**Kick-off memo: driverless street sweeper**

Park and campus operators can't staff the early sweeping round on their footpaths. They want a battery-electric street sweeper without a driver, which works among pedestrians and is emptied by one caretaker. We will build 100 a year, as a mid-priced product.

**Work**
- Sweep a path at least 800 mm wide, up to the kerb. Pick up grit, leaves, cans and bottles up to 70 mm across.
- Hold 55 kg of litter, in at least 35 L. Carry at least 20 L of water against dust.
- Sweep for 6 hours on a charge. The sites' chargers are 48 V.
- Sweep up an 8% ramp at 1 m/s, fully loaded, on no more than 2 kW. Travel between areas at 7 km/h or more.

**Size and ground**
- Pass 1.0 m gates with everything in its working position. Length up to 2.1 m; height up to 1.25 m, so that people see over it.
- Empty mass up to 420 kg, for paving and trailers.
- Turn round in a 5.5 m wide yard without reversing.
- Keep all four wheels on the ground when one stands 35 mm higher than its partner.

**People**
- At full speed, stop for a person who is first detected 1.5 m ahead. In a touch at creeping speed, trip at less than 80 N.
- Nobody lifts more than 25 kg, whether emptying or servicing.

**Environment**
- Outdoors all year: sun, grit, rain and hosing down. Electrical equipment to IP45.

**Our shop**
We are a small builder of welded municipal machines. We can't pay for large hard tooling, and two fitters assemble each machine.

The designer's answer:

## What the loads come to

The assemblies add up to about 368 kg empty by estimate, and the specification states that. I size for 368. With 55 kg of litter and 25 kg of water that is 448 kg.

About 34% of the empty weight is on the rear axle. Loaded, the front wheels carry about 135 kg each and the rear ones 89 kg. The tyres are rated at 150 kg.

Load cases: the 8% ramp, a bump at three times the static load, steering at standstill, and a brush caught on a kerb.

## Main choices

| Question | Chosen | Rejected, and why |
|---|---|---|
| Lifting litter | A 250 mm roller throws it into a rear hopper; a 300 W fan only holds the dust | Suction: 0.48 m × 0.07 m × 25 m/s = 0.84 m³/s, at about 3 kPa 2.5 kW, over the whole 2 kW |
| Emptying | Three bins in a hopper on a drawer | One 55 kg container breaks the 25 kg limit |
| Turning | Steered front wheels | Skid steering: 0.8 × 4,395 N × 0.39 m = 1,370 N m of scrub, or about 320 N m at the wheels of each side; the chosen drive peaks at 176 N m in all |
| Rear axle | Hung on one ball, free to roll | Two arms in plain bushes, as in front, would lift a wheel on uneven ground |
| Battery | Three 19.4 kg modules | One 58 kg block can't be lifted out by hand |

## From road to bin

Two 416 mm side brushes, 472 mm apart, span 888 mm and feed the 480 mm roller. The steel across the intake stands 100 mm above the road, so a 70 mm bottle passes. The front skirt is slit into eight fingers that give way to it.

At 600 rpm the bristle tips run at 7.9 m/s. A baffle sends litter up at 54°. Over the 213 mm to the bulkhead it climbs about 284 mm and arrives some 600 mm high, inside a mouth that spans 535 to 650 mm.

Filled to their sloping rims, the bins hold 3 × 13.3 = 40 L. Each weighs about 20 kg with a third of the load.

## A brush that gives way to kerbs

Each brush hangs on an upright spindle 309 mm behind its centre. A kerb swings it 10°, which moves it 54 mm inward, within the width of the wheel arches. The spring pulls 220 N on a 72 mm lever: 51 N at the brush, rising to about 67 N at full swing. Parallel links keep the brush's tilt as it lifts, and a slotted actuator eye lets it ride over bumps.

## Chassis and skin

Two 31.75 × 50.8 × 3.2 mm rails form a ladder. Spread over the wheelbase, the sprung 373 kg at three times its weight gives 10,980 N × 0.78 m / 8 = 1,070 N m. Each rail takes half: 535 N m / 6,050 mm³ = 88 MPa, against 235 MPa yield. The screw holes lie at mid-height, where bending stress is low. Fatigue at the frame's welds is still to be worked out.

The front arms carry the body's roll, so they are 31.75 mm square bar; the rear ones are 22.2 mm deep. A radius rod beside the rear ball keeps that axle square.

| Pieces | Material | Process, and what it asks |
|---|---|---|
| Rails, hoops, arms | Mild steel S235 | Sawn or bent stock, welded, powder coated |
| Bulkhead, side frames, brackets | S235, 2.3 to 6.4 mm | Laser cut, some bent |
| Steering arms, stub axles | S355 | Laser cut; turned |
| Kingpins, wheel hubs | C45 | Turned |
| Power box, filter hood, tray, bins | Aluminium 5052 | Folded; bend reliefs |
| Body panels | ABS, 5 mm | Vacuum formed on one-sided forms; draft and round edges |
| Hopper, tank | HDPE, 5 mm | Rotationally moulded; fluted walls, 6 to 8 mm of room for scatter |
| Wheel covers | ASA | Injection moulded, 400 a year, in a small tool |
| Lamp and camera pockets; camera hood | ASA; PETG | Printed |
| Skirts; gaskets | Natural rubber; foam | Cut from sheet |

Injection tools for metre-long panels would not pay at 100 a year.

## What each drive must give

| Axis | Needed | Available |
|---|---|---|
| Rear wheels | (0.08 + 0.03) × 4,395 N × 0.16 m = 77 N m | 95 N m rated, 176 peak |
| Steering pinion | 49 N m, standing at full lock | 29 N m rated, 86 peak |
| Roller lift | Under 1,100 N, even with all 28 kg at the roller's axis | 2,000 N |
| Side brush lift | Under 370 N when raised, even with the whole 11.5 kg unit at the links' ends | 2,000 N |
| Roller; side brush | To be measured | 12.5 N m; 6 N m |

The steering figure takes 64 N m of scrub at each wheel (0.8 × 1,330 N × 60 mm). At full lock the inner wheel's lever shrinks to 37 mm. This is a short peak, not continuous duty.

The front wheels steer on 16 mm kingpins in bronze bushes, and each front hub has two sealed 6205 bearings. The transaxle, steering unit, dampers, actuators, brushes and wheels are bought.

## Stopping for people

A safety radar watches 1.5 m ahead. I estimate the stop from 2.2 m/s at 1.14 m. The radar is muted only at 0.1 m/s or less, where the sprung bumper takes over. Two 17 N springs, two 8 N switches and friction make about 60 N. It trips after 2.5 of its 10 mm.

All four wheels are braked. The front brakes alone hold 2 × 50 / 0.16 = 625 N, against 352 N of pull on the ramp.

## Supply, cables and hoses

The modules store 3 × 2.56 = 7.7 kWh. Level sweeping takes an estimated 1,050 W, so 6 hours use 82%. The ramp adds 352 N × 1 m/s at the tread, about 500 W at the battery.

The traction, roller, fan and brush controllers and the main fuses share one gasketed box above the litter tunnel. Leads leave it through membranes, pass the deck in grommets, and have a loop at each joint. Bare sheet edges would chafe the leads of the tail lamps and door locks. The lamps' leads pass the tail frame in grommets too; a lock lies flat on its frame, where a grommet's flange has no room, so it has two sleeves that line the holes for its lead and its Bowden cable. A hose runs from the roof filler to the tank, and others from its pump to two nozzles.

## Building and servicing

1. Weld and coat the frame, axles, roller head and brush swings before anything is fitted to them.
2. Build the axles on the bench and hang them; then fit the roller head and brushes.
3. Fit the filter, tank and power box, and lay the cables.
4. Fit the panels, then batteries, hopper drawer, doors and wheels.

The batteries slide out through the right door. The roller comes off its shaft through a hatch in the right side. The bins lift out behind the tail.

## Check against the memo

The model below still lacks the brush cut-out, the hopper's fill sensor and the reshaped spray strut, which hold up its release.

| Target | Verdict |
|---|---|
| Swept width 800 mm, up to the kerb | 888 mm over the bristle tips, 42 mm outside the arches; the tilted brushes must be pressed down about 6 mm to sweep 800 mm: to be tested |
| 70 mm bottles | Clearance met, 100 mm under the steel and 93 mm from baffle to roller core, where the bristles must give way; pick-up to be tested |
| 55 kg in 35 L; 20 L of water | Litter: met when heaped to the sloping rims, 40 L; only 33 L if level: unless a test shows that it heaps, the bins' front rims must rise by 18 mm. Water: met, just under 25 L, of which about 23 L lie above the outlet |
| 6 hours at 48 V | Met by estimate with new modules, 6.3 of 7.7 kWh; to be tested. Missed once they fade to 80%, 6.1 kWh: they must be changed before that. The socket takes 48 V at 30 A; whether the sites' chargers suit 16 lithium iron phosphate cells in series has to be asked |
| 8% ramp on 2 kW | Met by estimate: about 1,550 W; to be measured with the brushes at work |
| 7 km/h | Met on the level: 8.0 km/h; missed down slopes of over 2%, where it is held to 3.6 km/h until harder braking passes the stopping test |
| 1.0 m gate; length 2.1 m; height 1.25 m | Met: 0.89, 1.85 and 1.10 m |
| 420 kg empty | About 368 kg estimated; to be weighed |
| 5.5 m yard | Met: about 4.6 m over the brush |
| One wheel 35 mm high | Met at ride height, 41 mm; missed within about 13 mm of the ends of damper travel. Whether it must hold there too is a question for the buyer, as that takes longer rear dampers and room for them |
| Stop within 1.5 m; trip under 80 N | 1.14 m and 60 N estimated; both to be tested, the trip also with a foot against the still bristles; missed where a foot meets a turning brush: the torque to cut out at has to be found |
| 25 kg lifts | Met for battery changes, 19.4 kg modules, and for emptying while each bin holds a third, 20 kg; one full of wet grit at 1.9 kg/L would weigh 27 kg, so the hopper needs a fill sensor that stops the sweeping before any bin can pass 25 kg; missed for overhauls, where the 28 kg roller head and both axles come out downward: the manual calls for a workshop lift and a lifting table |
| Outdoors all year; IP45 | Missed below 4 °C, when it stays parked; IP45 to be tested, and the transaxle, blower, shaker, pump and antenna have yet to be specified to it |
| Mid-range cost | Not costed; parts and hours must be added up before release |

Trade-offs I accept, but where a change or a question is named, only once it is settled:
- The empty machine is light on its driven wheels, so grip on ice will be poor. An outside thermometer in the foot of the bumper beam keeps it parked below 4 °C, where cars warn of ice because the ground can freeze under milder air, and calls it home when a round turns that cold; this costs rounds in winter. Whether the buyer can spare them is open; if not, it needs winter tyres, more weight on the rear axle and frost protection for the water.
- The front tyres have only about 10% in hand, by estimate. The loaded wheels have to be weighed; above 150 kg they need a higher-rated tyre.
- At 0.2 L/min the water lasts two hours of constant spray, not six.
- A brush that is raised and fully swung at once rubs on the spray strut, which has to be reshaped to clear it.
- Downhill stops will be longer, and their margin to 1.5 m has to be measured. If all of the 1.14 m is braking, that is 2.1 m/s²; an 8% slope takes 0.8 of it, and the stop from 2.2 m/s grows to 1.8 m. On 2% it stays under 1.3 m. So on anything steeper the computer, whose inertial unit feels the slope, holds the speed to 1 m/s, which by the same sum stops in 0.4 m on 8%. The unit feels a slope only once the machine is on it. So a first drive at 1 m/s puts the slopes on the computer's map, and from then on it starts to slow down 2 m ahead of them: at 1 m/s² that takes (2.2² − 1²) / 2 = 1.9 m. More speed takes harder braking: above 2.4 m/s² on the level, the stop from 2.2 m/s stays within 1.5 m on 8%, which the test must confirm.
- The side brushes stand outside the bumper's corners. A foot can meet the bristles first, and that does not trip the bumper. So the brush driver holds the brushes still while the safety relay reports the radar muted. Otherwise they must cut out at a torque to be found by test with a dummy foot. Sweeping must take less than that, which is still to be measured.

design.py (build123d, millimetres) builds the pieces and their assembly, and ends with product, the parts list, where each made piece names the folder of its shop programs. Its other words: bodies: what moves as one, the first standing still; joins: how the copies of a body hold; joints: a tree, each at 0 in the pose drawn; stops: copies that meet at the end of a range; loops: pins that close a linkage; couples: gears, screws, belts and cables; followers: pushed along until they touch; rolls: how it runs on the floor; springs: their two ends; cables: drawn only; order: each copy with the way it comes from, and how far; show: about six seconds of the product at work; along: threaded on before the wire is fixed; bends: pressed aside as the other moves; carries: the load of its use; yearly: how many are made in a year; spec: the ratings, loads, sizes and flows of such a product; drives: what moves each axis; tools: tool points with their payload. Part 1 of 6:

FILE: design.py
"""Autonomous street sweeper. x: the robot's left; y: rearward from the front axle; z: up."""

import math
from contextlib import contextmanager
from functools import cache

from build123d import *


# ---------------------------------------------------------------- sizes of the skin
WALL = 5  # formed ABS
HALF = 385  # half the body's width at the belt seam
TUMBLE = 1.5  # the sides lean in above the belt
SKIRT, BELT, CANT, SHOULDER, ROOF, CROWN = 122, 440, 892, 925, 1033, 1059
TAPER = 2.2  # and draw in toward the nose
SEAM = 3  # gap between panels
NOSE_SEAM, ROOF_SEAM, TAIL_SEAM = -236, 77, 1018
DOOR_TOP, DOOR_FOOT = (-20, 932), (133, 636)
TRAY_DEPTH, TRAY_EDGE, TRAY_DRAFT = 12, 8, 3
NOSE_Y, NOSE_HALF, NOSE_FOOT, NOSE_EDGE, NOSE_DRAFT = -686, 346, 325, 30, 1.2
BROW_Z, BROW_ANGLE, BROW_BLEND = 795, 32, 200
CHEEK_X, CHEEK_ANGLE, CHEEK_Z, CHEEK_LEAN = 174, 33, 785, 24
LIP_Y, LIP_Z, LIP_EDGE = -724, 358, 12
BUMPER_Y, BUMPER_X, BUMPER_CORNER, BUMPER_EDGE = -743, 187, (370, -607), 16
BUMPER_CREASE, BUMPER_CHIN = (298, 349), (187, 146)  # heights in the middle and at the corner
BUMPER_FOOT, BUMPER_TOP, BUMPER_JOINT = 148, 405, -547
BUMPER_TRAVEL = 10  # the whole bumper slides back under the nose; the seams behind its flanks are that much wider
TAIL_Y, TAIL_TOP, TAIL_EDGE, TAIL_FLAT = 1069, 1043, 32, (225, 720)
REAR_EYE, SONARS = (0, 755), [(s * x, z) for s in (1, -1) for x, z in ((110, 755), (305, 400))]  # camera and ultrasonic sensors in the tail
HATCH_Y, HATCH_HALF, HATCH_TOP = 374, 124, 272  # for the roller, in the right side
HATCH_SCREWS = [(u, z) for u in (-111, 111) for z in (212, 258)]
FILLER_X, FILLER_Y, FILLER_HOLE = 305, -144, 48.5  # on the roof's right shoulder
GATE = (260, 250, 715)  # half width, foot and head of the tailgate
FLAP = (-204, -34, 744, 868)
ARCHES = ((-239, -155, 180), (565, 648, 947))  # y of each arch's foot, front top corner and rear edge
ARCH_TOP, ARCH_CORNER = 343, 92
FLARE, FLARE_BAND, FLARE_SLOPE = 17, 22, 33
LAMP_X, LAMP_Y, LAMP_Z = 279, -589, 551
LAMP_SIZE, LAMP_DEPTH = (100, 92), 38
LAMP_WINDOW, LAMP_CORNERS = (205, 337, 492, 610), (44, 30)  # radii inboard and outboard
EYE = (262, -492, 970)  # corner camera
EYE_WINDOW = ((181, 937), (291, 951), (291, 985), (203, 1004))
HOOD_WINDOW, HOOD_BROW = (-117, 117, 708, 802, 18), (-110, 110, 690, 796, 16)  # the brow runs out flush below, and is blended into the nose above
HOOD_FUNNEL, HOOD_EYE = (-94, 94, 722, 781, 5), (0, -662, 765)
PLATE_WINDOW, PLATE_FRAME, PLATE_RIM = (-102, 102, 426, 554, 27), 8, 3
PLATE_Z = (PLATE_WINDOW[2] + PLATE_WINDOW[3]) / 2
PLATE_SCREWS = [(x, z) for x in (-43, 0, 43) for z in (-55, 55)] + [(x, z) for x in (-93, 93) for z in (-21, 21)]
INSERT_PLAY, INSERT_LAP, INSERT_WALL = 0.4, 7, 3
LIDAR_Y, LIDAR_X, LIDAR_LEAN = -402, 301, 38
LIDAR_FIXINGS = [(u, v) for u in (-20, 20) for v in (-26, 26)]  # screws of the bracket, on the shoulder
LIDAR_LEAD = (1.5, 100)  # the lead turns down inside the connector's cover, and enters the nose under it
STOP_Y, STOP_X, STOP_HOLE, STOP_CLEAR = -102, 322, 22.5, 31  # a 22 mm button is clamped in the roof; the plate clears its collar
TAIL_LAMP_X, TAIL_LAMP_Z, TAIL_LAMP_SCREW = 325, 538, 24
SIDES = (1, -1)
LOW, HIGH = (Align.CENTER, Align.CENTER, Align.MIN), (Align.CENTER, Align.CENTER, Align.MAX)


def sin(a):
    return math.sin(math.radians(a))


def cos(a):
    return math.cos(math.radians(a))


def tan(a):
    return math.tan(math.radians(a))


SHOULDER_X = HALF - (SHOULDER - BELT) * tan(TUMBLE)
SHOULDER_SUM = SHOULDER_X + SHOULDER  # x + z on the 45 degree shoulder
NOSE_SHOULDER = Vector(sin(45) * cos(NOSE_DRAFT), -sin(NOSE_DRAFT), cos(45) * cos(NOSE_DRAFT))


# ---------------------------------------------------------------- helpers
def seat(point, normal, x_dir=None):
    """The place whose z axis is the normal."""
    return Plane(origin=point, x_dir=x_dir, z_dir=normal).location


def across(y):
    """Sketch plane in (x, z) at y; it faces forward."""
    return Plane.XZ.offset(-y)


def along(x):
    """Sketch plane in (y, z) at x; it faces left."""
    return Plane.YZ.offset(x)


def outline(points, radius=0):
    """A polygon; a point may carry its own corner radius."""
    flat = [p[:2] for p in points]
    if sum(a[0] * b[1] - a[1] * b[0] for a, b in zip(flat, flat[1:] + flat[:1])) < 0:
        flat.reverse()
    with BuildSketch() as sketch:
        Polygon(*flat, align=None)
        for p in points:
            if r := p[2] if len(p) > 2 else radius:
                fillet(sketch.vertices().sort_by_distance((p[0], p[1], 0))[0], r)
    return sketch.sketch


def window(u0, u1, v0, v1, radius=0, grow=0):
    """A rectangle from its limits."""
    with BuildSketch() as sketch:
        with Locations(((u0 + u1) / 2, (v0 + v1) / 2)):
            if radius:
                RectangleRounded(abs(u1 - u0) + 2 * grow, abs(v1 - v0) + 2 * grow, radius + grow)
            else:
                Rectangle(abs(u1 - u0) + 2 * grow, abs(v1 - v0) + 2 * grow)
    return sketch.sketch


def grown(sketch, amount):
    return Face(sketch.face().outer_wire().offset_2d(amount))


def block(x0, x1, y0, y1, z0, z1):
    return Solid.make_box(abs(x1 - x0), abs(y1 - y0), abs(z1 - z0), Plane((min(x0, x1), min(y0, y1), min(z0, z1))))


def rod(d, start, way, length):
    return Solid.make_cylinder(d / 2, length, Plane(start, z_dir=way))


def shifted(points, moves):
    """The corners of an anticlockwise polygon after each side has moved outward by its own amount."""
    lines = []
    for a, b, move in zip(points, points[1:] + points[:1], moves):
        n = Vector(b[1] - a[1], a[0] - b[0]).normalized()
        lines.append((n.X, n.Y, n.X * a[0] + n.Y * a[1] + move))
    return [((c * e - b * f) / (a * e - b * d), (a * f - c * d) / (a * e - b * d)) for (a, b, c), (d, e, f) in zip(lines[-1:] + lines[:-1], lines)]


def through(a, b, c, out):
    """The facet through three points, as point and normal; the normal leans toward out."""
    normal = (Vector(b) - Vector(a)).cross(Vector(c) - Vector(a)).normalized()
    return a, normal if normal.dot(Vector(out)) > 0 else -normal


def faceted(stock, facets, edge, inset):
    """The stock cut by facets on both sides, with all edges rounded; inset gives the parallel body inside."""
    with BuildPart() as body:
        add(stock)
        for point, normal in facets:
            for side in SIDES if abs(Vector(normal).X) > 1e-6 else (1,):
                p, n = Vector(point), Vector(normal).normalized()
                p, n = Vector(side * p.X, p.Y, p.Z), Vector(side * n.X, n.Y, n.Z)
                split(bisect_by=Plane(p - n * edge, z_dir=n), keep=Keep.BOTTOM)
        offset(amount=edge - inset, kind=Kind.ARC)
    return body.part


def tray(corners, inset, depth=30, edge=TRAY_EDGE):
    """A panel's body under z = 0. Corners run anticlockwise along the seams: (u, v, radius, draft of the next side)."""
    points, drafts = [c[:2] for c in corners], [c[3] if len(c) > 3 else TRAY_DRAFT for c in corners]
    levels = [[(*p, -w) for p in shifted(points, [w * tan(a) - inset / cos(a) - SEAM / 2 - TRAY_DEPTH * tan(TRAY_DRAFT) for a in drafts])] for w in (inset, depth)]
    with BuildPart() as body:
        add(Solid.make_loft([Wire.make_polygon(level) for level in levels], ruled=True))
        for k, (top, foot) in enumerate(zip(*levels)):
            a, b, c = (Vector(points[(k + i) % len(points)]) for i in (-1, 0, 1))
            bulge = 1 if (b - a).cross(c - b).Z > 0 else -1
            fillet(body.edges().sort_by_distance((Vector(top) + Vector(foot)) / 2)[0], corners[k][2] - bulge * inset)
        fillet(body.faces().sort_by(Axis.Z)[-1].edges(), edge - inset)
    return body.part


def handed(part, side):
    """The piece for the left (1), or its mirror image for the right (-1)."""
    return part if side > 0 else part.mirror(Plane.YZ)


def side_place(side, lean=TUMBLE):
    """Where a side panel lies: its x runs along the body, its y up from the floor, its z out of the outer face."""
    return seat((side * HALF, 0, BELT), (side * cos(lean), 0, sin(lean)), (0, side, 0)) * Pos(0, -BELT, 0)


def front_side_place(side):
    return side_place(side) * Pos(side * NOSE_SEAM, 0) * Rot(0, -side * TAPER, 0) * Pos(-side * NOSE_SEAM, 0)


def shoulder_place(side, x, y, normal=Vector(sin(45), 0, cos(45))):
    """On the outside of a shoulder: x runs down the slope, z stands out."""
    z = SHOULDER_SUM - x - normal.Y * (y - NOSE_SEAM) / normal.Z
    return seat((side * x, y, z), (side * normal.X, normal.Y, normal.Z), (side, 0, -1))


def lidar_seat(side):
    return shoulder_place(side, LIDAR_X, LIDAR_Y, NOSE_SHOULDER)


STOP_SEAT, FILLER_SEAT = shoulder_place(1, STOP_X, STOP_Y), shoulder_place(-1, FILLER_X, FILLER_Y)


# ---------------------------------------------------------------- nose
def leaning_profile(front, knee, angle):
    """Side view of a face that rises straight and then leans back, as the core under the nose's rounded edges."""
    corner = (front + NOSE_EDGE, knee - NOSE_EDGE * tan(angle / 2))
    return outline([(corner[0], 200), (200, 200), (200, corner[1] + 400), (corner[0] + 400 * tan(angle), corner[1] + 400), (*corner, BROW_BLEND - NOSE_EDGE)])


@cache
def nose_upper(inset):
    with BuildPart() as stock:
        extrude(Plane.YZ * leaning_profile(NOSE_Y, BROW_Z, BROW_ANGLE), 500, both=True)
        cheek = leaning_profile(NOSE_Y * cos(CHEEK_ANGLE) - CHEEK_X * sin(CHEEK_ANGLE), CHEEK_Z, CHEEK_LEAN)
        for side in SIDES:
            extrude(Rot(0, 0, side * CHEEK_ANGLE) * (Plane.YZ * cheek), 900, both=True, mode=Mode.INTERSECT)
    facets = [((0, NOSE_SEAM, CROWN), (0, -sin(NOSE_DRAFT), cos(NOSE_DRAFT))),
              ((SHOULDER_X, NOSE_SEAM, SHOULDER), NOSE_SHOULDER),
              ((HALF, NOSE_SEAM, BELT), (1, -tan(2), 0)),
              ((0, NOSE_Y, NOSE_FOOT - 35), (0, -tan(3), -1)),
              ((0, NOSE_SEAM + 70, 0), (0, 1, 0))]
    return faceted(stock.part, facets, NOSE_EDGE, inset)


@cache
def nose_body(inset):
    """The nose with the lip that stands over the bumper."""
    knee, end = (178, LIP_Y, LIP_Z), (333, -608, LIP_Z + 48)
    facets = [(knee, (0, -1, 0)), through(knee, end, (*knee[:2], 0), (1, -1, 0)), (end, (1, -tan(12), 0)),
              (knee, (0, -sin(35), cos(35))), through(knee, end, (168, LIP_Y + 30, LIP_Z + 30 * tan(35)), (0, 0, 1)),
              ((0, LIP_Y, NOSE_FOOT - 18), (0, -tan(2), -1)), ((0, -540, 0), (0, 1, 0))]
    with BuildPart() as body:
        add(nose_upper(inset))
        add(faceted(block(-400, 400, -800, -400, 250, 600), facets, LIP_EDGE, inset))
        valley = [e for e in body.edges(Select.NEW) if e.center().Z > LIP_Z + 15 and abs(e.center().X) < 330]
        fillet(valley, 10 + inset)
    return body.part


def lamp_window(inset=0):
    (x0, x1, z0, z1), (inner, outer) = LAMP_WINDOW, (r - inset for r in LAMP_CORNERS)
    return outline([(x0 + inset, z0 + inset, inner), (x1 - inset, z0 + inset, outer), (x1 - inset, z1 - inset, outer), (x0 + inset, z1 - inset, inner)])


def nose_windows():
    """What the router cuts out of the nose, seen from the front."""
    pairs = [lamp_window(), outline(EYE_WINDOW, 14)]
    return [window(*HOOD_WINDOW), window(*PLATE_WINDOW), *pairs, *(w.mirror(Plane.YZ) for w in pairs)]


def nose_foot():
    """The room that the bumper slides into, seen from the front."""
    return grown(bumper_front_view(), SEAM)


def nose_holes():
    """Place and diameter of the holes at the lidars: four sleeves, and the grommet under the connector."""
    return [(lidar_seat(s) * Pos(u, v), d) for s in SIDES for u, v, d in [*((*p, 10.5) for p in LIDAR_FIXINGS), (LIDAR_LEAD[0], s * LIDAR_LEAD[1], LEAD_GROMMET)]]


def make_nose():
    with BuildPart() as nose:
        add(nose_body(0))
        add(nose_body(WALL), mode=Mode.SUBTRACT)
        add(block(-NOSE_HALF, NOSE_HALF, -800, NOSE_SEAM - SEAM / 2, NOSE_FOOT, 1100), mode=Mode.INTERSECT)
        for opening in nose_windows():
            extrude(across(-450) * opening, 300, dir=(0, -1, 0), mode=Mode.SUBTRACT)
        extrude(across(NOSE_SEAM) * nose_foot(), 550, dir=(0, -1, 0), mode=Mode.SUBTRACT)
        for place, d in nose_holes():
            with Locations(place):
                Cylinder(d / 2, 4 * WALL, mode=Mode.SUBTRACT)
    return nose.part


def nose_insert(opening, back, thin=True):
    """A plug that fills a window of the nose flush, with a flange or shoulder that is bonded behind the skin."""
    with BuildPart() as flange:
        extrude(across(back - thin) * grown(opening, INSERT_LAP), 250, dir=(0, -1, 0))
        add(nose_upper(WALL), mode=Mode.INTERSECT)
        if thin:
            add(nose_upper(WALL + INSERT_WALL), mode=Mode.SUBTRACT)
    with BuildPart() as plug:
        extrude(across(back) * grown(opening, -INSERT_PLAY), 250, dir=(0, -1, 0))
        add(nose_upper(0), mode=Mode.INTERSECT)
        add(flange.part)
    return plug.part


LAMP_SCREWS = ((-30, -26), (30, -26), (0, 30))
CAMERA_SCREWS = ((-21, 0), (21, 0))


@cache
def lamp_pocket():
    floor = LAMP_Y + LAMP_DEPTH
    with BuildPart() as pocket:
        add(nose_insert(lamp_window(), floor + WALL))
        mouth = lamp_window(INSERT_WALL)
        bottom = window(LAMP_X - LAMP_SIZE[0] / 2 - 2, LAMP_WINDOW[1] - INSERT_WALL, LAMP_WINDOW[2] + 6, LAMP_WINDOW[3] - 6, 24)
        loft([across(NOSE_Y + 14) * mouth, across(floor) * bottom], mode=Mode.SUBTRACT)
        with BuildSketch(across(floor + WALL)):
            with Locations((LAMP_X, LAMP_Z)):
                Circle(7)  # the lamp's lead
                with Locations(*LAMP_SCREWS):
                    Circle(2.25)
        extrude(amount=WALL, mode=Mode.SUBTRACT)
    return pocket.part


def make_lamp_pocket_left():
    return lamp_pocket()


def make_lamp_pocket_right():
    return handed(lamp_pocket(), -1)


@cache
def camera_pocket():
    x, y, z = EYE
    with BuildPart() as pocket:
        add(nose_insert(outline(EYE_WINDOW, 14), y + 10, thin=False))
        rim = shifted(list(EYE_WINDOW), [-INSERT_WALL] * 4)
        cheek = [(u, NOSE_Y - 2 + (u - CHEEK_X) * tan(CHEEK_ANGLE) + (v - CHEEK_Z) * tan(CHEEK_LEAN) / cos(CHEEK_ANGLE), v) for u, v in rim]
        floor = [(x + u, y, z + v) for u, v in ((-17, -15), (17, -15), (17, 13), (-17, 13))]
        mouths = [Face(Wire.make_polygon(points)) for points in (cheek, floor)]
        loft([mouth.fillet_2d(r, mouth.vertices()) for mouth, r in zip(mouths, (12, 10))], ruled=True, mode=Mode.SUBTRACT)
        add(rod(20.6, EYE, (0, 1, 0), 10), mode=Mode.SUBTRACT)
        for u, v in CAMERA_SCREWS:
            add(rod(2.3, (x + u, y + 10, z + v), (0, -1, 0), 8.5), mode=Mode.SUBTRACT)
    return pocket.part


def make_camera_pocket_left():
    return camera_pocket()


def make_camera_pocket_right():
    return handed(camera_pocket(), -1)


def make_camera_hood():
    x, y, z = HOOD_EYE
    with BuildPart() as flange:
        extrude(across(y + 10) * window(*HOOD_WINDOW, grow=INSERT_LAP), 60, dir=(0, -1, 0))
        add(nose_upper(WALL), mode=Mode.INTERSECT)
    with BuildPart() as brow:
        loft([across(NOSE_Y + depth) * window(*HOOD_BROW, grow=depth * tan(30)) for depth in (0, 22)], ruled=True)
        fillet(brow.faces().sort_by(Axis.Y)[0].edges(), 6)
    with BuildPart() as hood:
        add([nose_upper(0), brow.part])
        extrude(across(NOSE_Y - 1) * window(*HOOD_WINDOW, grow=-INSERT_PLAY), 23, dir=(0, 1, 0), mode=Mode.INTERSECT)
        add(flange.part)
        loft([across(NOSE_Y) * window(*HOOD_FUNNEL), across(y - 4) * window(-16, 16, z - 16, z + 15, 14)], ruled=True, mode=Mode.SUBTRACT)
        add(seat((x, y - 4, z), (0, -1, 0)) * turned([(0, -1), (14.5, -1), (14.5, 4, 1.5), (0, 4)]))  # bezel round the lens
        add(rod(20.6, (x, y - 9, z), (0, 1, 0), 19), mode=Mode.SUBTRACT)
        for u, v in CAMERA_SCREWS:
            add(rod(2.3, (x + u, y + 10, z + v), (0, -1, 0), 8.5), mode=Mode.SUBTRACT)
    return hood.part


def nose_plate_blank():
    return flat(Pos(0, -PLATE_Z) * window(*PLATE_WINDOW, grow=-2.5), WALL, [(*p, 3.3) for p in PLATE_SCREWS])


def make_nose_plate():
    with BuildPart() as plate:
        add(nose_plate_blank())
        fillet(plate.faces().sort_by(Axis.Z)[-1].outer_wire().edges(), PLATE_RIM)
    return plate.part


def make_plate_frame():
    with BuildPart() as frame:
        extrude(Pos(0, -PLATE_Z) * window(*PLATE_WINDOW, grow=INSERT_LAP), -PLATE_FRAME)
        extrude(Pos(0, -PLATE_Z) * window(*PLATE_WINDOW, grow=-15), -PLATE_FRAME, mode=Mode.SUBTRACT)
        with Locations(*PLATE_SCREWS):
            Hole(1.15)
    return frame.part


# ---------------------------------------------------------------- bumper
BUMPER_DRAFT = math.degrees(math.atan2(HALF - BUMPER_CORNER[0], -320 - BUMPER_CORNER[1]))
BUMPER_FRONT_VIEW = [(0, 168), (180, 168, 60), (320, BUMPER_FOOT, 60), (420, BUMPER_FOOT), (420, BUMPER_TOP), (346, BUMPER_TOP, 5), (336, 390, 20), (181, 339, 60), (0, 339)]
BUMPER_FLANK = [(BUMPER_JOINT, BUMPER_TOP), (-530, BUMPER_TOP), (-470, 334, 26), (-347, 334, 4), (-371, SKIRT), (-474, SKIRT, 100), (BUMPER_JOINT, BUMPER_FOOT)]


@cache
def bumper_body(inset):
    mid, corner = (BUMPER_X, BUMPER_Y, BUMPER_CREASE[0]), (*BUMPER_CORNER, BUMPER_CREASE[1])
    chin, jaw = (BUMPER_X, BUMPER_Y, BUMPER_CHIN[0]), (*BUMPER_CORNER, BUMPER_CHIN[1])
    facets = [(mid, (0, -1, 0)), through(mid, corner, chin, (1, -1, 0)), (corner, (cos(BUMPER_DRAFT), -sin(BUMPER_DRAFT), 0)),
              (mid, (0, -cos(16), sin(16))), through(mid, corner, (183, BUMPER_Y + 40 * tan(16), mid[2] + 40), (1, -1, 0)),
              through(corner, (372, -556, BUMPER_TOP), (338, -614, 391), (1, -1, 0)),
              (chin, (0, -1, -1)), through(chin, jaw, (178, BUMPER_Y + 27, chin[2] - 27), (0, 0, -1)),
              ((0, -600, BUMPER_TOP + 25), (0, -tan(5), 1)), ((0, -600, SKIRT - 20), (0, -tan(5), -1)), ((0, BUMPER_JOINT + 50, 0), (0, 1, 0))]
    return faceted(block(-450, 450, -800, -200, 0, 600), facets, BUMPER_EDGE, inset)


def bumper_front_view():
    half = BUMPER_FRONT_VIEW[1:-1]
    return outline(half + [(-p[0], *p[1:]) for p in reversed(half)])


def make_bumper():
    with BuildPart() as bumper:
        add(bumper_body(0))
        add(bumper_body(WALL), mode=Mode.SUBTRACT)
        extrude(across(BUMPER_JOINT) * bumper_front_view(), 250, dir=(0, -1, 0), mode=Mode.INTERSECT)
    return bumper.part


def make_bumper_flank():
    """x runs rearward from the joint, which is bonded, filled and painted over"""
    with BuildPart() as flank:
        extrude(Pos(-BUMPER_JOINT, 0) * outline(BUMPER_FLANK), WALL)
    return flank.part


def make_bumper_splice():
    with BuildPart() as splice:
        extrude(window(-25, 25, 165, 345, 6), WALL)
    return splice.part


def flank_place(side, depth):
    """Of a flat piece in the bumper's flank, so far under the outer face."""
    x = BUMPER_CORNER[0] + (BUMPER_JOINT - BUMPER_CORNER[1]) * tan(BUMPER_DRAFT)
    return Pos(side * x, BUMPER_JOINT, 0) * Rot(0, 0, -side * BUMPER_DRAFT) * along(-side * (depth + WALL / 2) - WALL / 2).location


# ---------------------------------------------------------------- side panels
SIDE_OUTLINES = {
    "front quarter": [(NOSE_SEAM, BELT, 10), (DOOR_FOOT[0], BELT, 10), (DOOR_TOP[0], CANT, 12), (NOSE_SEAM, CANT, 10)],
    "door": [(DOOR_FOOT[0], BELT, 10), (DOOR_FOOT[1] - 3, BELT, 14), (DOOR_TOP[1], CANT, 10), (DOOR_TOP[0], CANT, 10)],
    "rear quarter": [(DOOR_FOOT[1], BELT, 10), (TAIL_SEAM, BELT, 10), (TAIL_SEAM, CANT, 10), (DOOR_TOP[1], CANT, 10)],
    "front side": [(-542, 408, 9), (-522, 408, 3), (-462, 337, 24), (-338, 337, 10), (-323, 375, 50), (NOSE_SEAM, BELT, 10), (NOSE_SEAM, SHOULDER + 3, 10, 45), (-472, SHOULDER + 3, 14, 58), (-546, 790, 330, 58)],  # its point is cut level, for the bumper to pass
    "flap": [(FLAP[0], FLAP[2], 14), (FLAP[1], FLAP[2], 14), (FLAP[1], FLAP[3], 14), (FLAP[0], FLAP[3], 14)],
    "lower side": [(-368, 40, 12), (TAIL_SEAM, 40, 12), (TAIL_SEAM, BELT, 10), (NOSE_SEAM, BELT, 14), (-322, 374, 50), (-337, 336, 50)]}


def arch(k, grow=0, foot=60):
    """Side view of a wheel arch, anticlockwise, carried on down to foot."""
    toe, brow, heel = ARCHES[k]
    points = shifted([(toe, SKIRT), (heel, SKIRT), (heel, ARCH_TOP), (brow, ARCH_TOP)], [SKIRT - foot, grow, grow, grow])
    return outline([(*p, r) for p, r in zip(points, (12, 12, ARCH_CORNER + grow, ARCH_CORNER + grow))])


@cache
def side_body(name, inset):
    if name == "front side":  # its rim is plumb, beside the nose
        return side_place(1, 0).inverse() * front_side_place(1) * tray(SIDE_OUTLINES[name], inset, 50)
    with BuildPart() as body:
        add(tray(SIDE_OUTLINES[name], inset))
        if name == "lower side":
            slope = math.degrees(math.atan2(FLARE, FLARE_SLOPE))
            for k in range(2):
                band = FLARE_BAND - inset * tan(slope / 2)
                with BuildPart(mode=Mode.PRIVATE) as flare:
                    loft([Pos(0, 0, -inset) * arch(k, band + FLARE_SLOPE, 62), Pos(0, 0, FLARE - inset) * arch(k, band, 94)], ruled=True)
                    fillet(flare.faces().sort_by(Axis.Z)[-1].edges(), 10 - inset)
                add(flare.part)
                flat = body.faces().filter_by(Plane.XY).filter_by(lambda f: abs(f.center().Z + inset) < 0.01)[0]
                fillet(flat.inner_wires().sort_by(Axis.X)[-1].edges(), 16 + inset)
    return body.part


def side_windows(name):
    hatch = window(HATCH_Y - HATCH_HALF, HATCH_Y + HATCH_HALF, 60, HATCH_TOP, 12)
    return {"lower side": [arch(0), arch(1)], "lower side right": [arch(0), arch(1), hatch], "front quarter left": [window(*FLAP, 14, 1)]}.get(name, [])


def side_panel(name, side, windows=()):
    depth = HALF - NOSE_HALF - 1 if name == "front side" else TRAY_DEPTH
    with BuildPart() as panel:
        add(side_body(name, 0))
        add(side_body(name, WALL), mode=Mode.SUBTRACT)
        add(block(-700, 1100, SKIRT, 1100, -depth, 50), mode=Mode.INTERSECT)
        for opening in windows:
            extrude(opening, 40, both=True, mode=Mode.SUBTRACT)
    return handed(panel.part, side)


def make_front_side_left():
    return side_panel("front side", 1)


def make_front_side_right():
    return side_panel("front side", -1)


def make_front_quarter_left():
    return side_panel("front quarter", 1, side_windows("front quarter left"))


def make_front_quarter_right():
    return side_panel("front quarter", -1)


def make_flap():
    return side_panel("flap", 1)


def make_door_left():
    return side_panel("door", 1)


def make_door_right():
    return side_panel("door", -1)


def make_rear_quarter_left():
    return side_panel("rear quarter", 1)


def make_rear_quarter_right():
    return side_panel("rear quarter", -1)


def make_lower_side_left():
    return side_panel("lower side", 1, side_windows("lower side"))


def make_lower_side_right():
    return side_panel("lower side", -1, side_windows("lower side right"))


def make_roller_hatch():
    half, top = HATCH_HALF - SEAM / 2, HATCH_TOP - SEAM / 2
    return flat(mirrored([(half, SKIRT, 2), (half, top, 10.5)]), WALL, [(*p, 5.5) for p in HATCH_SCREWS])


def make_hatch_frame():
    return flat(window(-HATCH_HALF - 14, HATCH_HALF + 14, SKIRT + 20, HATCH_TOP + 30, 4), THIN, [(0, ROLLER_AT[1], 2 * ROLLER_DOOR), *((*p, CLINCH[5][1]) for p in HATCH_SCREWS)])


# ---------------------------------------------------------------- roofs and tail
ROOF_EDGE = 12
ROOF_FACETS = [((HALF, 0, BELT), (cos(TUMBLE), 0, sin(TUMBLE))), ((SHOULDER_X, 0, SHOULDER), (1, 0, 1)), ((0, 0, CANT - 50), (0, 0, -1))]


@cache
def front_roof_body(inset):
    """The crown of the nose runs down to the long roof."""
    facets = [*ROOF_FACETS, ((0, NOSE_SEAM - 30, CROWN), (0, -1, tan(5))), ((0, ROOF_SEAM + 30, ROOF), (0, 1, tan(5)))]
    rise = [(-400, 0), (200, 0), (200, ROOF - inset), (-115, ROOF - inset, 150 + inset), (-205, CROWN - inset, 100 - inset), (-400, CROWN - inset)]
    with BuildPart() as body:
        add(faceted(block(-450, 450, -450, 250, 700, 1150), facets, ROOF_EDGE, inset))
        extrude(Plane.YZ * outline([(p[0] - inset * tan(8) * (len(p) > 2), *p[1:]) for p in rise]), 450, both=True, mode=Mode.INTERSECT)
        top = body.faces().filter_by(lambda f: f.normal_at().Z > 0.9)
        fillet([e for f in top for e in f.edges() if sum(e in g.edges() for g in top) == 1], ROOF_EDGE - inset - 1)
    return body.part


def make_front_roof():
    with BuildPart() as roof:
        add(front_roof_body(0))
        add(front_roof_body(WALL), mode=Mode.SUBTRACT)
        add(block(-400, 400, NOSE_SEAM + SEAM / 2, ROOF_SEAM - SEAM / 2, CANT + SEAM / 2, 1100), mode=Mode.INTERSECT)
        with Locations(STOP_SEAT):
            Cylinder(STOP_HOLE / 2, 4 * WALL, mode=Mode.SUBTRACT)
        with Locations(FILLER_SEAT):
            Cylinder(FILLER_HOLE / 2, 4 * WALL, mode=Mode.SUBTRACT)
    return roof.part


@cache
def long_roof_body(inset):
    facets = [*ROOF_FACETS, ((0, 0, ROOF), (0, 0, 1)), ((0, ROOF_SEAM - 30, ROOF), (0, -1, tan(5))),
              ((0, TAIL_TOP, CANT), (0, 1, tan(3))), through((0, 1041, SHOULDER), (9, 1041, SHOULDER), (0, 972, ROOF), (0, 1, 1))]
    return faceted(block(-450, 450, -50, 1150, 700, 1150), facets, ROOF_EDGE, inset)


def make_long_roof():
    with BuildPart() as roof:
        add(long_roof_body(0))
        add(long_roof_body(WALL), mode=Mode.SUBTRACT)
        add(block(-400, 400, ROOF_SEAM + SEAM / 2, 1100, CANT + SEAM / 2, 1100), mode=Mode.INTERSECT)
    return roof.part


def gutter(top, edge):
    """Laps under a seam of the roof, and leads the rain down the shoulders to outside the side frames."""
    knee, end = SHOULDER_SUM - WALL / sin(45) - (top - WALL), NOSE_HALF - 1
    line = [(end, knee - end), (knee, 0), (-knee, 0), (-end, knee - end)]
    with BuildPart() as strip:
        extrude(Plane.XZ * bent(line, 6, edge - WALL - 6), 16, both=True)
        extrude(Plane.XZ * bent(line, 4, edge - WALL - 4), 6, both=True, mode=Mode.SUBTRACT)
    return strip.part


def make_stop_plate():
    with BuildPart() as plate:
        extrude(outline([(40, NOSE_SEAM + 2 - STOP_Y), (40, 64, 26), (-46, 64, 44), (-46, -30, 60), (-84, NOSE_SEAM + 2 - STOP_Y)]), 2)
        Hole(STOP_CLEAR / 2)
    return plate.part


@cache
def tail_body(inset):
    low, high = TAIL_FLAT
    facets = [((HALF, TAIL_SEAM, BELT), (1, tan(3), 0)), ((HALF, TAIL_SEAM, BELT), (1, tan(3), tan(TUMBLE))), ((0, TAIL_Y, 0), (0, 1, 0)),
              through((0, TAIL_Y, high), (9, TAIL_Y, high), (0, TAIL_TOP, CANT), (0, 1, 0)), through((0, TAIL_Y, low), (9, TAIL_Y, low), (0, 1040, SKIRT), (0, 1, 0)),
              ((0, TAIL_SEAM, CANT + 35), (0, tan(5), 1)), ((0, TAIL_SEAM, SKIRT - 35), (0, tan(5), -1)), ((0, TAIL_SEAM - 70, 0), (0, -1, 0))]
    return faceted(block(-450, 450, 900, 1150, 0, 1000), facets, TAIL_EDGE, inset)


def tail_windows():
    """The tailgate's opening and the slots for the fan's air."""
    return [window(-GATE[0], GATE[0], *GATE[1:], 8), *(window(10, 170, z - 7, z + 7, 6.9) for z in range(805, 872, 22))]


def tail_holes():
    lamps = [(s * TAIL_LAMP_X, TAIL_LAMP_Z + v, d) for s in SIDES for v, d in ((-TAIL_LAMP_SCREW, 4.5), (0, 10), (TAIL_LAMP_SCREW, 4.5))]
    return lamps + [(s * TAIL_EDGES[0] + u, TAIL_EDGES[1], d) for s in SIDES for u, d in EDGE_HOLES]


def tail_seat(x, z):
    lean = (TAIL_Y - TAIL_TOP) / (CANT - TAIL_FLAT[1]) * (z > TAIL_FLAT[1])
    return seat((x, TAIL_Y - lean * (z - TAIL_FLAT[1]), z), (0, 1, lean), (1, 0, 0))


def make_tail():
    with BuildPart() as tail:
        add(tail_body(0))
        add(tail_body(WALL), mode=Mode.SUBTRACT)
        add(block(-400, 400, TAIL_SEAM + SEAM / 2, 1100, SKIRT, CANT - SEAM / 2), mode=Mode.INTERSECT)
        with BuildSketch(across(TAIL_Y + 1)):
            add(tail_windows())
            for x, z, d in tail_holes():
                with Locations((x, z)):
                    Circle(d / 2)
        extrude(amount=50, mode=Mode.SUBTRACT)
        with Locations(*(tail_seat(*at) for at in (REAR_EYE, *SONARS))):
            Cylinder(PANEL_HOLE / 2, 4 * WALL, mode=Mode.SUBTRACT)
    return tail.part


@cache
def tailgate_body(inset):
    w, foot, head = GATE
    return tray([(-w, foot, 10), (w, foot, 10), (w, head, 10), (-w, head, 10)], inset)


def make_tailgate():
    with BuildPart() as gate:
        add(tailgate_body(0))
        add(tailgate_body(WALL), mode=Mode.SUBTRACT)
        split(bisect_by=Plane.XY.offset(-TRAY_DEPTH))
    return gate.part


TAIL_PLACE = seat((0, TAIL_Y, 0), (0, 1, 0), (-1, 0, 0))
PLATE_PLACE = seat((0, NOSE_Y + WALL, PLATE_Z), (0, -1, 0), (1, 0, 0))


# ---------------------------------------------------------------- sizes of the chassis
STANDOFF = 41  # from the outside of a panel to the frame
RAIL, LIGHT, SQUARE, BEAM = (31.75, 50.8, 3.2), (25.4, 25.4, 2.4), (31.75, 31.75, 2.4), (38.1, 50.8, 3.2)  # tubes: width, height, wall
CHANNEL, BAR, ANGLE = (41.275, 44.45, 3.4), (31.75, 22.225), (31.75, 31.75, 3.2)
THIN, SHEET, PLATE, THICK = 2.28, 3.04, 4.76, 6.35
PIVOT_HOLE, PIVOT_BACK, BUSH_D, BAR_END, CLEVIS = 10.1, 28, 12, 13, 32  # every pivot: a 10 mm pin, 28 from the channel's back
HEAD_HOLE = {6: 12, 8: 15}  # a screw's head passes the near wall of a tube and bears on the far one
CLINCH = {4: (7.9, 5.4), 5: (8.7, 6.4)}  # self-clinching nuts: body, and shank as the hole
FRAME_Z = 380
FRAME_MID, FRAME_TOP = FRAME_Z + RAIL[1] / 2, FRAME_Z + RAIL[1]
RAIL_X, RAIL_IN = HALF - STANDOFF - RAIL[0] / 2, HALF - STANDOFF - RAIL[0]
RAIL_FRONT, RAIL_END = -400, TAIL_Y - STANDOFF - SHEET
WHEELBASE, TRACK, TYRE_D, TYRE_W = 780, 680, 320, 110
AXLE_Z, AXLES = TYRE_D / 2, (0, WHEELBASE)
PIVOT_Z, LINK_GAP = 200, 80
ARM_REACH, ARM_TAIL, ARM_X, ARM_BOLTS = 182, 50, (130, 243), (-28, 28)
DAMPER_Y = ARM_TAIL + PIVOT_BACK
CROSS_Y = (-ARM_REACH - PIVOT_BACK - RAIL[0] / 2, DAMPER_Y + PIVOT_BACK + RAIL[0] / 2)
BULKHEAD_Y = WHEELBASE - ARM_REACH - PIVOT_BACK  # its rear face
HOOP_Y, CANT_RAIL_Z, ROOF_RAIL_X, BRIDGE_Z, HOOP_BEND = (-335, 945), 858, 170, 516, 76.2
HORN_X, BEAM_HALF, BEAM_FOOT, BEAM_KNEES = 120, 155, 165, (345, 288)
DECK_TOP, DECK_END = FRAME_TOP + SHEET, 304
HOPPER = (203, BULKHEAD_Y + 13, RAIL_END + SHEET, 286, 685)  # half width, front, rear, floor, top; 6 of room all round for the moulding
HOPPER_WALL, HOPPER_EDGE, HOPPER_GUIDE, HANDLE = 5, 15, 209, (60, 600)
HOPPER_FOOT, GRIP = (181, 395, 435), (600, 150, 44, 22)  # the foot's half width and the heights of its step; a grip's height, length, width and depth
SLIDE, SLIDE_STAGE, SLIDE_Z = (19, 53, 457), 254, 316  # telescopic slide: thick, high, long; travel of each of its two stages
SLIDE_Y, SLIDE_SCREWS = BULKHEAD_Y + 2 + SLIDE[2] / 2, (-190, -70, 110, 190)
TRAY_HALF, TRAY_Z, TRAY_LIP = HOPPER_GUIDE - SLIDE[0], HOPPER[3] - SHEET, 22
HOPPER_SWITCH, HOPPER_TAG, TOW_EYE = (740, 362), (26, 16), (990, 120, 30)  # the switch reads a coded tag on the hopper's foot across 7 of air
LATCH_AT, LATCH_HALF, LATCH_OPEN, STOP_HEAD = (242, 470), 15, 100, (18, -20)  # a hopper latch: pivot, half width, swing, and the screw head that stops it both ways
LATCH_STOP = (LATCH_AT[0] - STOP_HEAD[0], LATCH_AT[1] + STOP_HEAD[1])
FILTER_Y, FILTER_SCREWS = 807, [(x, y) for x in (-140, 140) for y in (-182, 182)]
MOUTH, THROAT = (-168, 168, 535, 650, 25), (-176, 176, FILTER_Y - 198, FILTER_Y + 198, 10)  # the throat lies under the whole filter, and the bins lift out through it
BINS, BIN, BIN_RIM, BIN_PITCH, BIN_T, BIN_GRIP = 3, (112, 388), (560, 672), 114, 1.52, (19.05, 1.6, 18)  # 40 L in all; width and length; heights at front and rear; the grip's tube and its depth under the rim
GASKET, GASKET_FITTED, SCREEN_T, FILTER_FLANGE = 20, 13, SHEET, 4
SCREEN, SCREEN_SLOT, SCREEN_GRID = (192, 215), (102, 3.5), (108, 8, 3, 40)  # half sizes; a slot; pitches and numbers of slots
SCREEN_Z = HOPPER[4] + GASKET_FITTED
FILTER_Z, SHELF_Z = SCREEN_Z + SCREEN_T, SCREEN_Z + SCREEN_T + FILTER_FLANGE
TUNNEL_X, TUNNEL = 258, [(312, 378), (312, 470), (450, 672), (BULKHEAD_Y - PLATE, 672)]
LIP_SEAT = seat((0, TUNNEL[0][0] - THIN, 395), (0, -1, 0), (1, 0, 0))
BOX = (250, 205, BULKHEAD_Y - PLATE, 700, 825)  # power box: half width, front, rear, floor, top
BOX_BOLTS = [(x, z) for x in (-215, 215) for z in (725, 805)]
BEARER_Y, BEARER_BOLTS = 310, [(x, 329) for x in (-228, 228)]  # an angle under the box
HOOD = (200, 600, 1000, 122)  # filter hood: half width, front, rear, height
HOOD_SCREWS = [(x, y) for x in (-218, 218) for y in (640, 800, 960)]
BATTERY, BATTERY_Y, BATTERY_PITCH = (490, 118, 212), 127, 119  # three modules of 19 kg: each slides back to the last place, and out by the right door
BATTERY_ROW, BATTERY_SCREWS = (-BATTERY_PITCH, 0, BATTERY_PITCH), [(s * (BATTERY[0] / 2 + 9), 0) for s in SIDES]
BATTERY_PLUGS, PLUG_SPREAD, PLUG_LONG = {"plus": 140, "charge": 105, "minus": 70, "CAN": 35}, 25, 14  # on a module's left end, each twice to loop through
RUNNER, RUNNER_X, RUNNER_T = (70, 44, 352), 231, 1.9  # the modules' runners bring them level with the doorway's sill
BATTERY_Z = DECK_TOP + RUNNER[1]
SILL = 476
TANK = (224, -222, -66, 408)  # half width, front, rear, height
PAD, PAD_FITTED = 12, 8  # foam between the tank and what holds it takes up the moulding's scatter
STRAP_Y, STRAP_X = (-194, -94), TANK[0] + 28
STRAP_SCREWS = [(s * STRAP_X, y) for s in SIDES for y in STRAP_Y]
PUMP_AT, PUMP_SCREWS = (-300, 5), ((0, -75), (0, 75))
DECK_HOLES, GROMMET, LEAD_GROMMET = [(288, 40), (288, 172), (-288, 160), (-288, -184)], 36, 16  # for cables and hoses
LOOM_Y, LOOM_HOLES = -30, ((293, 690), (303, 640))
COMPUTER_Y, COMPUTER_SCREWS = -490, (-70, 70)
HUB_SCREWS, RADAR_SCREWS = (-65, 65), ((-48, 0), (48, 0))
STRUT_X, SPRAY_Y, SPRAY_Z, NOZZLE = 58, -385, (100, 140), (24, 115)
HINGE_IN, HINGE_UP, HINGE_PIN, LUG_R, LEAF_HALF = 12.5, 17, 5, 6.5, 15  # the hinge's axis lies inside the door's tray
SIDE_NUTS = {"Front quarter": ((-190, 490), (60, 525), (-110, 690)), "Rear quarter": ((720, 490), (985, 490), (985, 815))}
LOWER_NUTS, ROOF_NUTS = (-195, 270, 630, 985), {"Front roof": (-60, 40), "Long roof": (130, 880)}
NOSE_NUTS = [(x, z) for x in (-136, 136) for z in (460, 540)]
GUIDE_Z, STAY_Y, STAY_Z = 245, -380, 250  # the bumper slides on two pillars in the beam, and on two sleeves in the stays
BUMPER_NUTS, GUIDE_LONG, STAY_SLEEVE = [(s * 120, GUIDE_Z) for s in SIDES], STANDOFF - WALL + SHEET, (8, 6.2, 5)
BUMPER_SPRING, BUMPER_STOP_X = (1.2, 18, 6, 60), 147  # wire, outside, coils, free length: 17 N each, and with the switches and friction it trips at 60 N, after 2.5 mm
WING_ANGLE, WING_SWITCH = math.degrees(math.atan2(BUMPER_CORNER[1] - BUMPER_Y, BUMPER_CORNER[0] - BUMPER_X)), 125  # a switch behind each corner, so far along its wing
TAIL_NUTS = [(x, z) for x in (-300, 300) for z in (300, 680)]
TAB_Z, TAB_REACH = (600, 800), 30
DOOR_HINGES, FLAP_HINGES, GATE_HINGES = (210, 560), (-168, -70), (-215, 215)
DOOR_CATCH, FLAP_CATCH, GATE_CATCH = (450, 834), (-119, 834), (232, 660)
DOOR_STAYS, GATE_STAYS = ((150, 110, 795), (640, 680, 795)), ((-226, -256, 590), (226, 256, 590))  # check wires: u on the door, u on the frame, height on the door
STAY_RISE, EYE_IN = 40, 20  # the frame's hole lies higher; the door's eye stands in from the outer face
SOCKET_AT, ISOLATOR_AT, RELEASE_AT, DOOR_KEY_AT = (-160, 806), (-78, 806), (-137, 775), (-101, 775)
DOOR_LOCK, GATE_LOCK, LOCK_THROW = (330, 830), (232, 640), 10  # where a bolt passes the door's eye
LOCK_SCREWS, LOCK_LEAD, LOCK_CORD = (15, 50), 27, 39  # from there along the lock: its screws, its lead, and the Bowden cable that draws the bolt without power
LOCK_HOLES = [*((u, 4.5) for u in LOCK_SCREWS), (LOCK_LEAD, 8), (LOCK_CORD, 8)]
LOCK_SLEEVE = (7.6, 5.4, -6)  # outside, bore and end of the sleeves that keep lead and Bowden cable off the edges of these holes
LOCK_EYE = (16, 10)  # round the 5.2 bolt it leaves 5.4 each way for the door's growth and the bonding, and 2.4 for warp
EDGE, EDGE_SCREWS, TAIL_EDGES = (300, 20, 35.5), (-110, 110), (152, 237.5)  # two contact edges on the tail
EDGE_HOLES = [*((u, 4.5) for u in EDGE_SCREWS), (0, 10)]
SOUNDER_Y, PANEL_HOLE = -645, 22.5
THERMOMETER_AT = (37.5, SOUNDER_Y)  # between the sounder and a spray strut, in the shade


# ---------------------------------------------------------------- sections
def tube_corner(wall):
    return wall + 0.8


def tube_section(size):
    w, h, wall = size
    with BuildSketch() as section:
        RectangleRounded(w, h, tube_corner(wall))
        RectangleRounded(w - 2 * wall, h - 2 * wall, tube_corner(wall) - wall, mode=Mode.SUBTRACT)
    return section.sketch


def member(section, start, end, holes=()):
    """A sawn length along z. Holes are (diameter, z, way): "x" or "y" right through, or "+x", "-x", "+y", "-y" through that wall only."""
    with BuildPart() as piece:
        extrude(Plane.XY.offset(start) * section, end - start, dir=(0, 0, 1))
        for d, z, way in holes:
            axis = Vector(way[-1] == "x", way[-1] == "y", 0) * (-1 if way[0] == "-" else 1)
            add(rod(d, Vector(0, 0, z) - axis * (50 if len(way) == 1 else 0), axis, 100), mode=Mode.SUBTRACT)
    return piece.part


def channel_section(size=CHANNEL, back=PIVOT_BACK):
    w, h, wall = size
    return window(-w / 2, w / 2, -back, h - back) - window(wall - w / 2, w / 2 - wall, wall - back, h)


def bar_section(size=BAR):
    return window(-size[0] / 2, size[0] / 2, -BAR[1] / 2, size[1] - BAR[1] / 2)


def flat(shape, thickness, holes=(), openings=()):
    """A piece cut from sheet; holes are (x, y, diameter)."""
    with BuildPart() as piece:
        with BuildSketch():
            add(shape)
            for opening in openings:
                add(opening, mode=Mode.SUBTRACT)
            for x, y, d in holes:
                with Locations((x, y)):
                    Circle(d / 2, mode=Mode.SUBTRACT)
        extrude(amount=thickness, dir=(0, 0, 1))
    return piece.part


def bent(points, t, radius=None):
    """The section of a bent sheet. The points lie on one face, and the sheet to the left of their way."""
    radius = radius or 1.25 * t
    ways = [(Vector(b) - Vector(a)).normalized() for a, b in zip(points, points[1:])]
    near, far = [], []
    for p, a, b in zip(points, ways[:1] + ways, ways + ways[-1:]):
        left = Vector(-a.Y - b.Y, a.X + b.X) / (1 + a.dot(b))
        turn = a.cross(b).Z
        radii = (0, 0) if abs(turn) < 1e-9 else (radius + t, radius) if turn > 0 else (radius, radius + t)
        near.append((*p, radii[0]))
        far.append((p[0] + t * left.X, p[1] + t * left.Y, radii[1]))
    return outline(near + far[::-1])


def mirrored(half):
    """A symmetric outline from its right half."""
    return outline([*half, *((-p[0], *p[1:]) for p in reversed(half))])


# ---------------------------------------------------------------- ladder
def make_rail():
    return member(tube_section(RAIL), RAIL_FRONT, RAIL_END, [hole for y in LOWER_NUTS for hole in ((HEAD_HOLE[6], y, "+x"), (6.6, y, "-x"))])

def make_cross_member():
    return member(tube_section(RAIL), -RAIL_IN, RAIL_IN)


def make_horn():
    return member(tube_section(RAIL), NOSE_Y + STANDOFF + SHEET, CROSS_Y[0] - RAIL[0] / 2, [(6.6, COMPUTER_Y + y, "+y") for y in COMPUTER_SCREWS])


def make_outrigger():
    return member(tube_section(RAIL), HOPPER_GUIDE + PLATE, RAIL_IN)


def make_hanger():
    return member(channel_section(), -20, FRAME_TOP - PIVOT_Z - 4, [(PIVOT_HOLE, z, "x") for z in (0, LINK_GAP)])


def make_hanger_gusset():
    """Leads a kerb's blow from a front hanger into the cross member and the horn."""
    back = -ARM_REACH - PIVOT_BACK
    return flat(outline([(back, FRAME_Z), (back, PIVOT_Z - 12), (back - 16, PIVOT_Z - 12, 8), (back - 150, FRAME_Z - 16, 8), (back - 150, FRAME_Z)]), PLATE)


def make_clevis():
    return member(channel_section(), -CLEVIS / 2, CLEVIS / 2, [(PIVOT_HOLE, 0, "x")])


def make_hopper_rail():
    """Carries a slide of the hopper and the end of an outrigger; its leg is a towing and lashing eye."""
    (y, z, _), knee = TOW_EYE, WHEELBASE + ARM_TAIL
    shape = outline([(BULKHEAD_Y, 241), (630, 241, 8), (668, 284, 20), (930, 284, 30), (y - 26, z - 26, 22), (y + 26, z - 26, 22), (RAIL_END, 230), (RAIL_END, 370),
                     (knee + 20, 370, 10), (knee + 2, FRAME_TOP), (BULKHEAD_Y, FRAME_TOP)])
    return flat(shape, PLATE, [TOW_EYE, (*HOPPER_SWITCH, 22.3), *((SLIDE_Y + v, SLIDE_Z, 6.6) for v in SLIDE_SCREWS)], [window(595, 710, 355, 410, 15)])


def make_box_bearer():
    w, h, wall = ANGLE
    with BuildPart() as bearer:
        add(member(window(0, w, 0, h) - window(wall, w, wall, h), -TUNNEL_X, TUNNEL_X))
        for x, y in BEARER_BOLTS:
            add(rod(6.6, (y - BEARER_Y, 0, x), (0, 1, 0), wall), mode=Mode.SUBTRACT)
    return bearer.part


def make_deck():
    holes = [*((*p, 6.6) for p in STRAP_SCREWS), *((PUMP_AT[0] + x, PUMP_AT[1] + y, 5.5) for x, y in PUMP_SCREWS), *((x, y, GROMMET) for x, y in DECK_HOLES)]
    return flat(window(-RAIL_IN - 10, RAIL_IN + 10, CROSS_Y[0] - 10, DECK_END, 8), SHEET, holes, [window(-185, 185, -20, 90, 20), window(-185, 185, 155, 255, 20)])


def make_battery_runner():
    half, high, length = RUNNER[0] / 2, *RUNNER[1:]
    with BuildPart() as runner:
        extrude(Plane.XZ * bent([(half, 0), (half, high), (-half, high), (-half, 0)], RUNNER_T), length / 2, both=True)
        with Locations(*((BATTERY_SCREWS[0][0] - RUNNER_X, y) for y in BATTERY_ROW)):
            Hole(3.3)
    return runner.part


def make_bulkhead():
    shape = mirrored([(268, 215, 10), (268, FRAME_Z, 6), (RAIL_IN, FRAME_Z), (RAIL_IN, FRAME_TOP), (268, FRAME_TOP, 6), (268, BOX[4], 12)])
    return flat(shape, PLATE, [(x, z, 6.6) for x, z in BOX_BOLTS], [window(*MOUTH), window(-170, 170, 715, 800, 20)])


def make_tail_frame():
    edge = HALF - STANDOFF
    shape = mirrored([(325, 225, 15), (edge, FRAME_Z), (edge, FRAME_TOP), (edge - 9, 790, 12)])
    holes = [*((x, z, 6.6) for x, z in (*TAIL_NUTS, (-GATE_CATCH[0], GATE_CATCH[1]))), *((s * (TAIL_LAMP_X - 25), TAIL_LAMP_Z, GROMMET) for s in SIDES)]
    holes += [(s * x, z, d) for s in SIDES for x, z, d in ((*LATCH_AT, 8.4), (*LATCH_STOP, 6.6), (GATE_STAYS[1][1], GATE_STAYS[1][2] + STAY_RISE, 4))]
    holes += [(GATE_LOCK[0], GATE_LOCK[1] + v, d) for v, d in LOCK_HOLES]
    return flat(shape, SHEET, holes, [window(-HOPPER_GUIDE, HOPPER_GUIDE, TRAY_Z - 5, HOPPER[4] + 8, 8)])


def make_filter_shelf():
    holes = [*((*p, 5.5) for p in HOOD_SCREWS), *((x, FILTER_Y + y, 5.5) for x, y in FILTER_SCREWS)]
    return flat(window(-240, 240, BULKHEAD_Y, RAIL_END), SHEET, holes, [window(-170, 170, FILTER_Y - 170, FILTER_Y + 170, 6)])


def make_stone_screen():
    """Clamps the filter under the shelf, turns the thrown litter down into the bins, and carries the throat's gasket. All the pleats shed their dust through it."""
    with BuildSketch() as slots:
        with GridLocations(*SCREEN_GRID):
            SlotOverall(*SCREEN_SLOT)
    x, y = SCREEN
    return flat(window(-x, x, -y, y, 10), SCREEN_T, [(*p, 5.5) for p in FILTER_SCREWS], [slots.sketch])


def make_tunnel_roof():
    return cross_wall(TUNNEL, TUNNEL_X, LIP_SEAT)


def make_tunnel_side():
    """Its front post carries the bearer of the power box."""
    front, (rear, roof), top = TUNNEL[0][0] - 4.5, TUNNEL[3], BOX[3] + 3
    shape = outline([(front, TUNNEL[0][1]), (365, 290), (rear, 290), (rear, roof + 8), (front + 60, roof + 8, 10), (front + 38, top), (front, top)])
    return flat(shape, THIN, openings=[outline([(345, 550), (415, 655), (345, 655)], 8)])


FUNNEL = Vector(246, 456), Vector(MOUTH[1], BULKHEAD_Y - PLATE - 1.5)  # from the roller's width to the mouth's


def make_funnel_plate():
    """x runs along the funnel; its foot clears the raised wiper."""
    return flat(window(0, (FUNNEL[1] - FUNNEL[0]).length, 450, TUNNEL[3][1]), THIN)


def make_bumper_gusset():
    upper, lower = NOSE_Y + STANDOFF + SHEET, BUMPER_Y + STANDOFF + SHEET
    drop = SHEET * tan(22.5)
    return flat(outline([(upper, 420), (upper, BEAM_KNEES[0] - drop), (lower, BEAM_KNEES[1] - drop, 8), (lower, 200), (-670, 200, 10), (-545, FRAME_Z, 20), (-545, 420)]), SHEET)


def make_loom_tab():
    """Holds the cables that run forward; its edge leans with the side frame."""
    edge = [(post_x(z) + LIGHT[0] / 2 / cos(TUMBLE), z) for z in (622, 718)]
    return flat(outline([*edge, (265, 718, 12), (265, 668, 20), (286, 622, 10)]), SHEET, [(*at, d) for at, d in zip(LOOM_HOLES, (GROMMET, LEAD_GROMMET))])


def make_bumper_beam():
    upper, lower = NOSE_Y + STANDOFF, BUMPER_Y + STANDOFF
    with BuildPart() as beam:
        extrude(Plane.YZ * bent([(upper, 570), (upper, BEAM_KNEES[0]), (lower, BEAM_KNEES[1]), (lower, BEAM_FOOT), (-615, BEAM_FOOT)], SHEET), BEAM_HALF, both=True)
        with BuildSketch(across(-620)):
            with Locations(*NOSE_NUTS):
                Circle(3.3)
            with Locations(*BUMPER_NUTS):
                SlotOverall(15, 12.6)
            with Locations((0, PLATE_Z)):
                RectangleRounded(72, 72, 8)  # the radar looks through here
                with Locations(*RADAR_SCREWS):
                    Circle(2.75)
        extrude(amount=100, mode=Mode.SUBTRACT)
        with BuildSketch(Plane.XY.offset(BEAM_FOOT)):
            with Locations((0, SOUNDER_Y)):
                Circle(15.2)
            with Locations(THERMOMETER_AT):
                Circle(5.25)
            add([outline([(s * 95, -615), (s * BEAM_HALF, -640), (s * BEAM_HALF, -615)]) for s in SIDES])  # room for a raised brush to swing in
        extrude(amount=SHEET, mode=Mode.SUBTRACT)
    return beam.part


WING_KNEE = Pos(BUMPER_X - STANDOFF * tan(WING_ANGLE / 2), BUMPER_Y + STANDOFF) * Rot(0, 0, WING_ANGLE)
SWITCH_SEAT = WING_KNEE * Pos(WING_SWITCH, 0) * Rot(90, 0, 0)


def make_bumper_wing():
    """Carries the beam on behind a corner of the bumper."""
    knee, end = WING_KNEE.position, (WING_KNEE * Pos(WING_SWITCH + 22, 0)).position
    with BuildPart() as wing:
        extrude(bent([(BEAM_HALF, knee.Y), (knee.X, knee.Y), (end.X, end.Y)], SHEET), 28, both=True)
        with Locations(SWITCH_SEAT):
            Cylinder(PANEL_HOLE / 2, 4 * SHEET, mode=Mode.SUBTRACT)
    return wing.part


def make_bumper_stop():
    reach = STANDOFF - WALL - BUMPER_TRAVEL
    return flat(mirrored([(36, 0), (36, reach, 8)]), THICK)


def make_spray_strut():
    return flat(outline([(-665, BEAM_FOOT), (-616, BEAM_FOOT), (SPRAY_Y, SPRAY_Z[1] - 5), (SPRAY_Y, SPRAY_Z[0] + 5)]), THICK)


def make_spray_plate():
    return flat(window(-85, 85, *SPRAY_Z, 8), PLATE, [(s * NOZZLE[0], NOZZLE[1], 10.5) for s in SIDES])


def make_chin_bar():
    return flat(window(-218, 218, -679, -666, 3), THICK)


# ---------------------------------------------------------------- upper frame
POST_IN = STANDOFF + THIN + LIGHT[0] / 2  # from the outside of the side to the middle of a hoop
HOOP_TOP = ROOF - STANDOFF - LIGHT[1] / 2


def post_x(z):
    return HALF - (z - BELT) * tan(TUMBLE) - POST_IN / cos(TUMBLE)


def hoop_path():
    """The left half of a hoop's centre line, from its foot."""
    diagonal = SHOULDER_SUM - (STANDOFF + LIGHT[0] / 2) / sin(45)
    knee = (diagonal - post_x(0)) / (1 - tan(TUMBLE))
    foot = FRAME_TOP + LIGHT[0] / 2 * sin(TUMBLE)
    return [(post_x(foot), foot), (post_x(knee), knee), (diagonal - HOOP_TOP, HOOP_TOP)]


def make_hoop():
    half = [(x, 0, z) for x, z in hoop_path()]
    with BuildPart() as hoop:
        with BuildLine() as path:
            FilletPolyline(*half, *((-x, y, z) for x, y, z in reversed(half)), radius=HOOP_BEND)
        with BuildSketch(Plane(half[0], (0, 1, 0), (-sin(TUMBLE), 0, cos(TUMBLE)))):
            add(tube_section(LIGHT))
        sweep(path=path.line)
        for d, way in ((6.6, 1), (HEAD_HOLE[6], -1)):  # the antenna's screw
            add(rod(d, (0, 0, HOOP_TOP), (0, 0, way), 20), mode=Mode.SUBTRACT)
    return hoop.part


def make_roof_rail():
    return member(tube_section(LIGHT), HOOP_Y[0] + LIGHT[0] / 2, HOOP_Y[1] - LIGHT[0] / 2, [hole for ys in ROOF_NUTS.values() for y in ys for hole in ((HEAD_HOLE[6], y, "-y"), (6.6, y, "+y"))])


def make_cant_rail():
    return member(tube_section(LIGHT), HOOP_Y[0] + LIGHT[0] / 2, HOOP_Y[1] - LIGHT[0] / 2)


def make_bridge():
    reach = post_x(BRIDGE_Z + LIGHT[1] / 2) - LIGHT[0] / 2 / cos(TUMBLE)
    return member(tube_section(LIGHT), -reach, reach, [(5.5, x, "+y") for x in HUB_SCREWS])
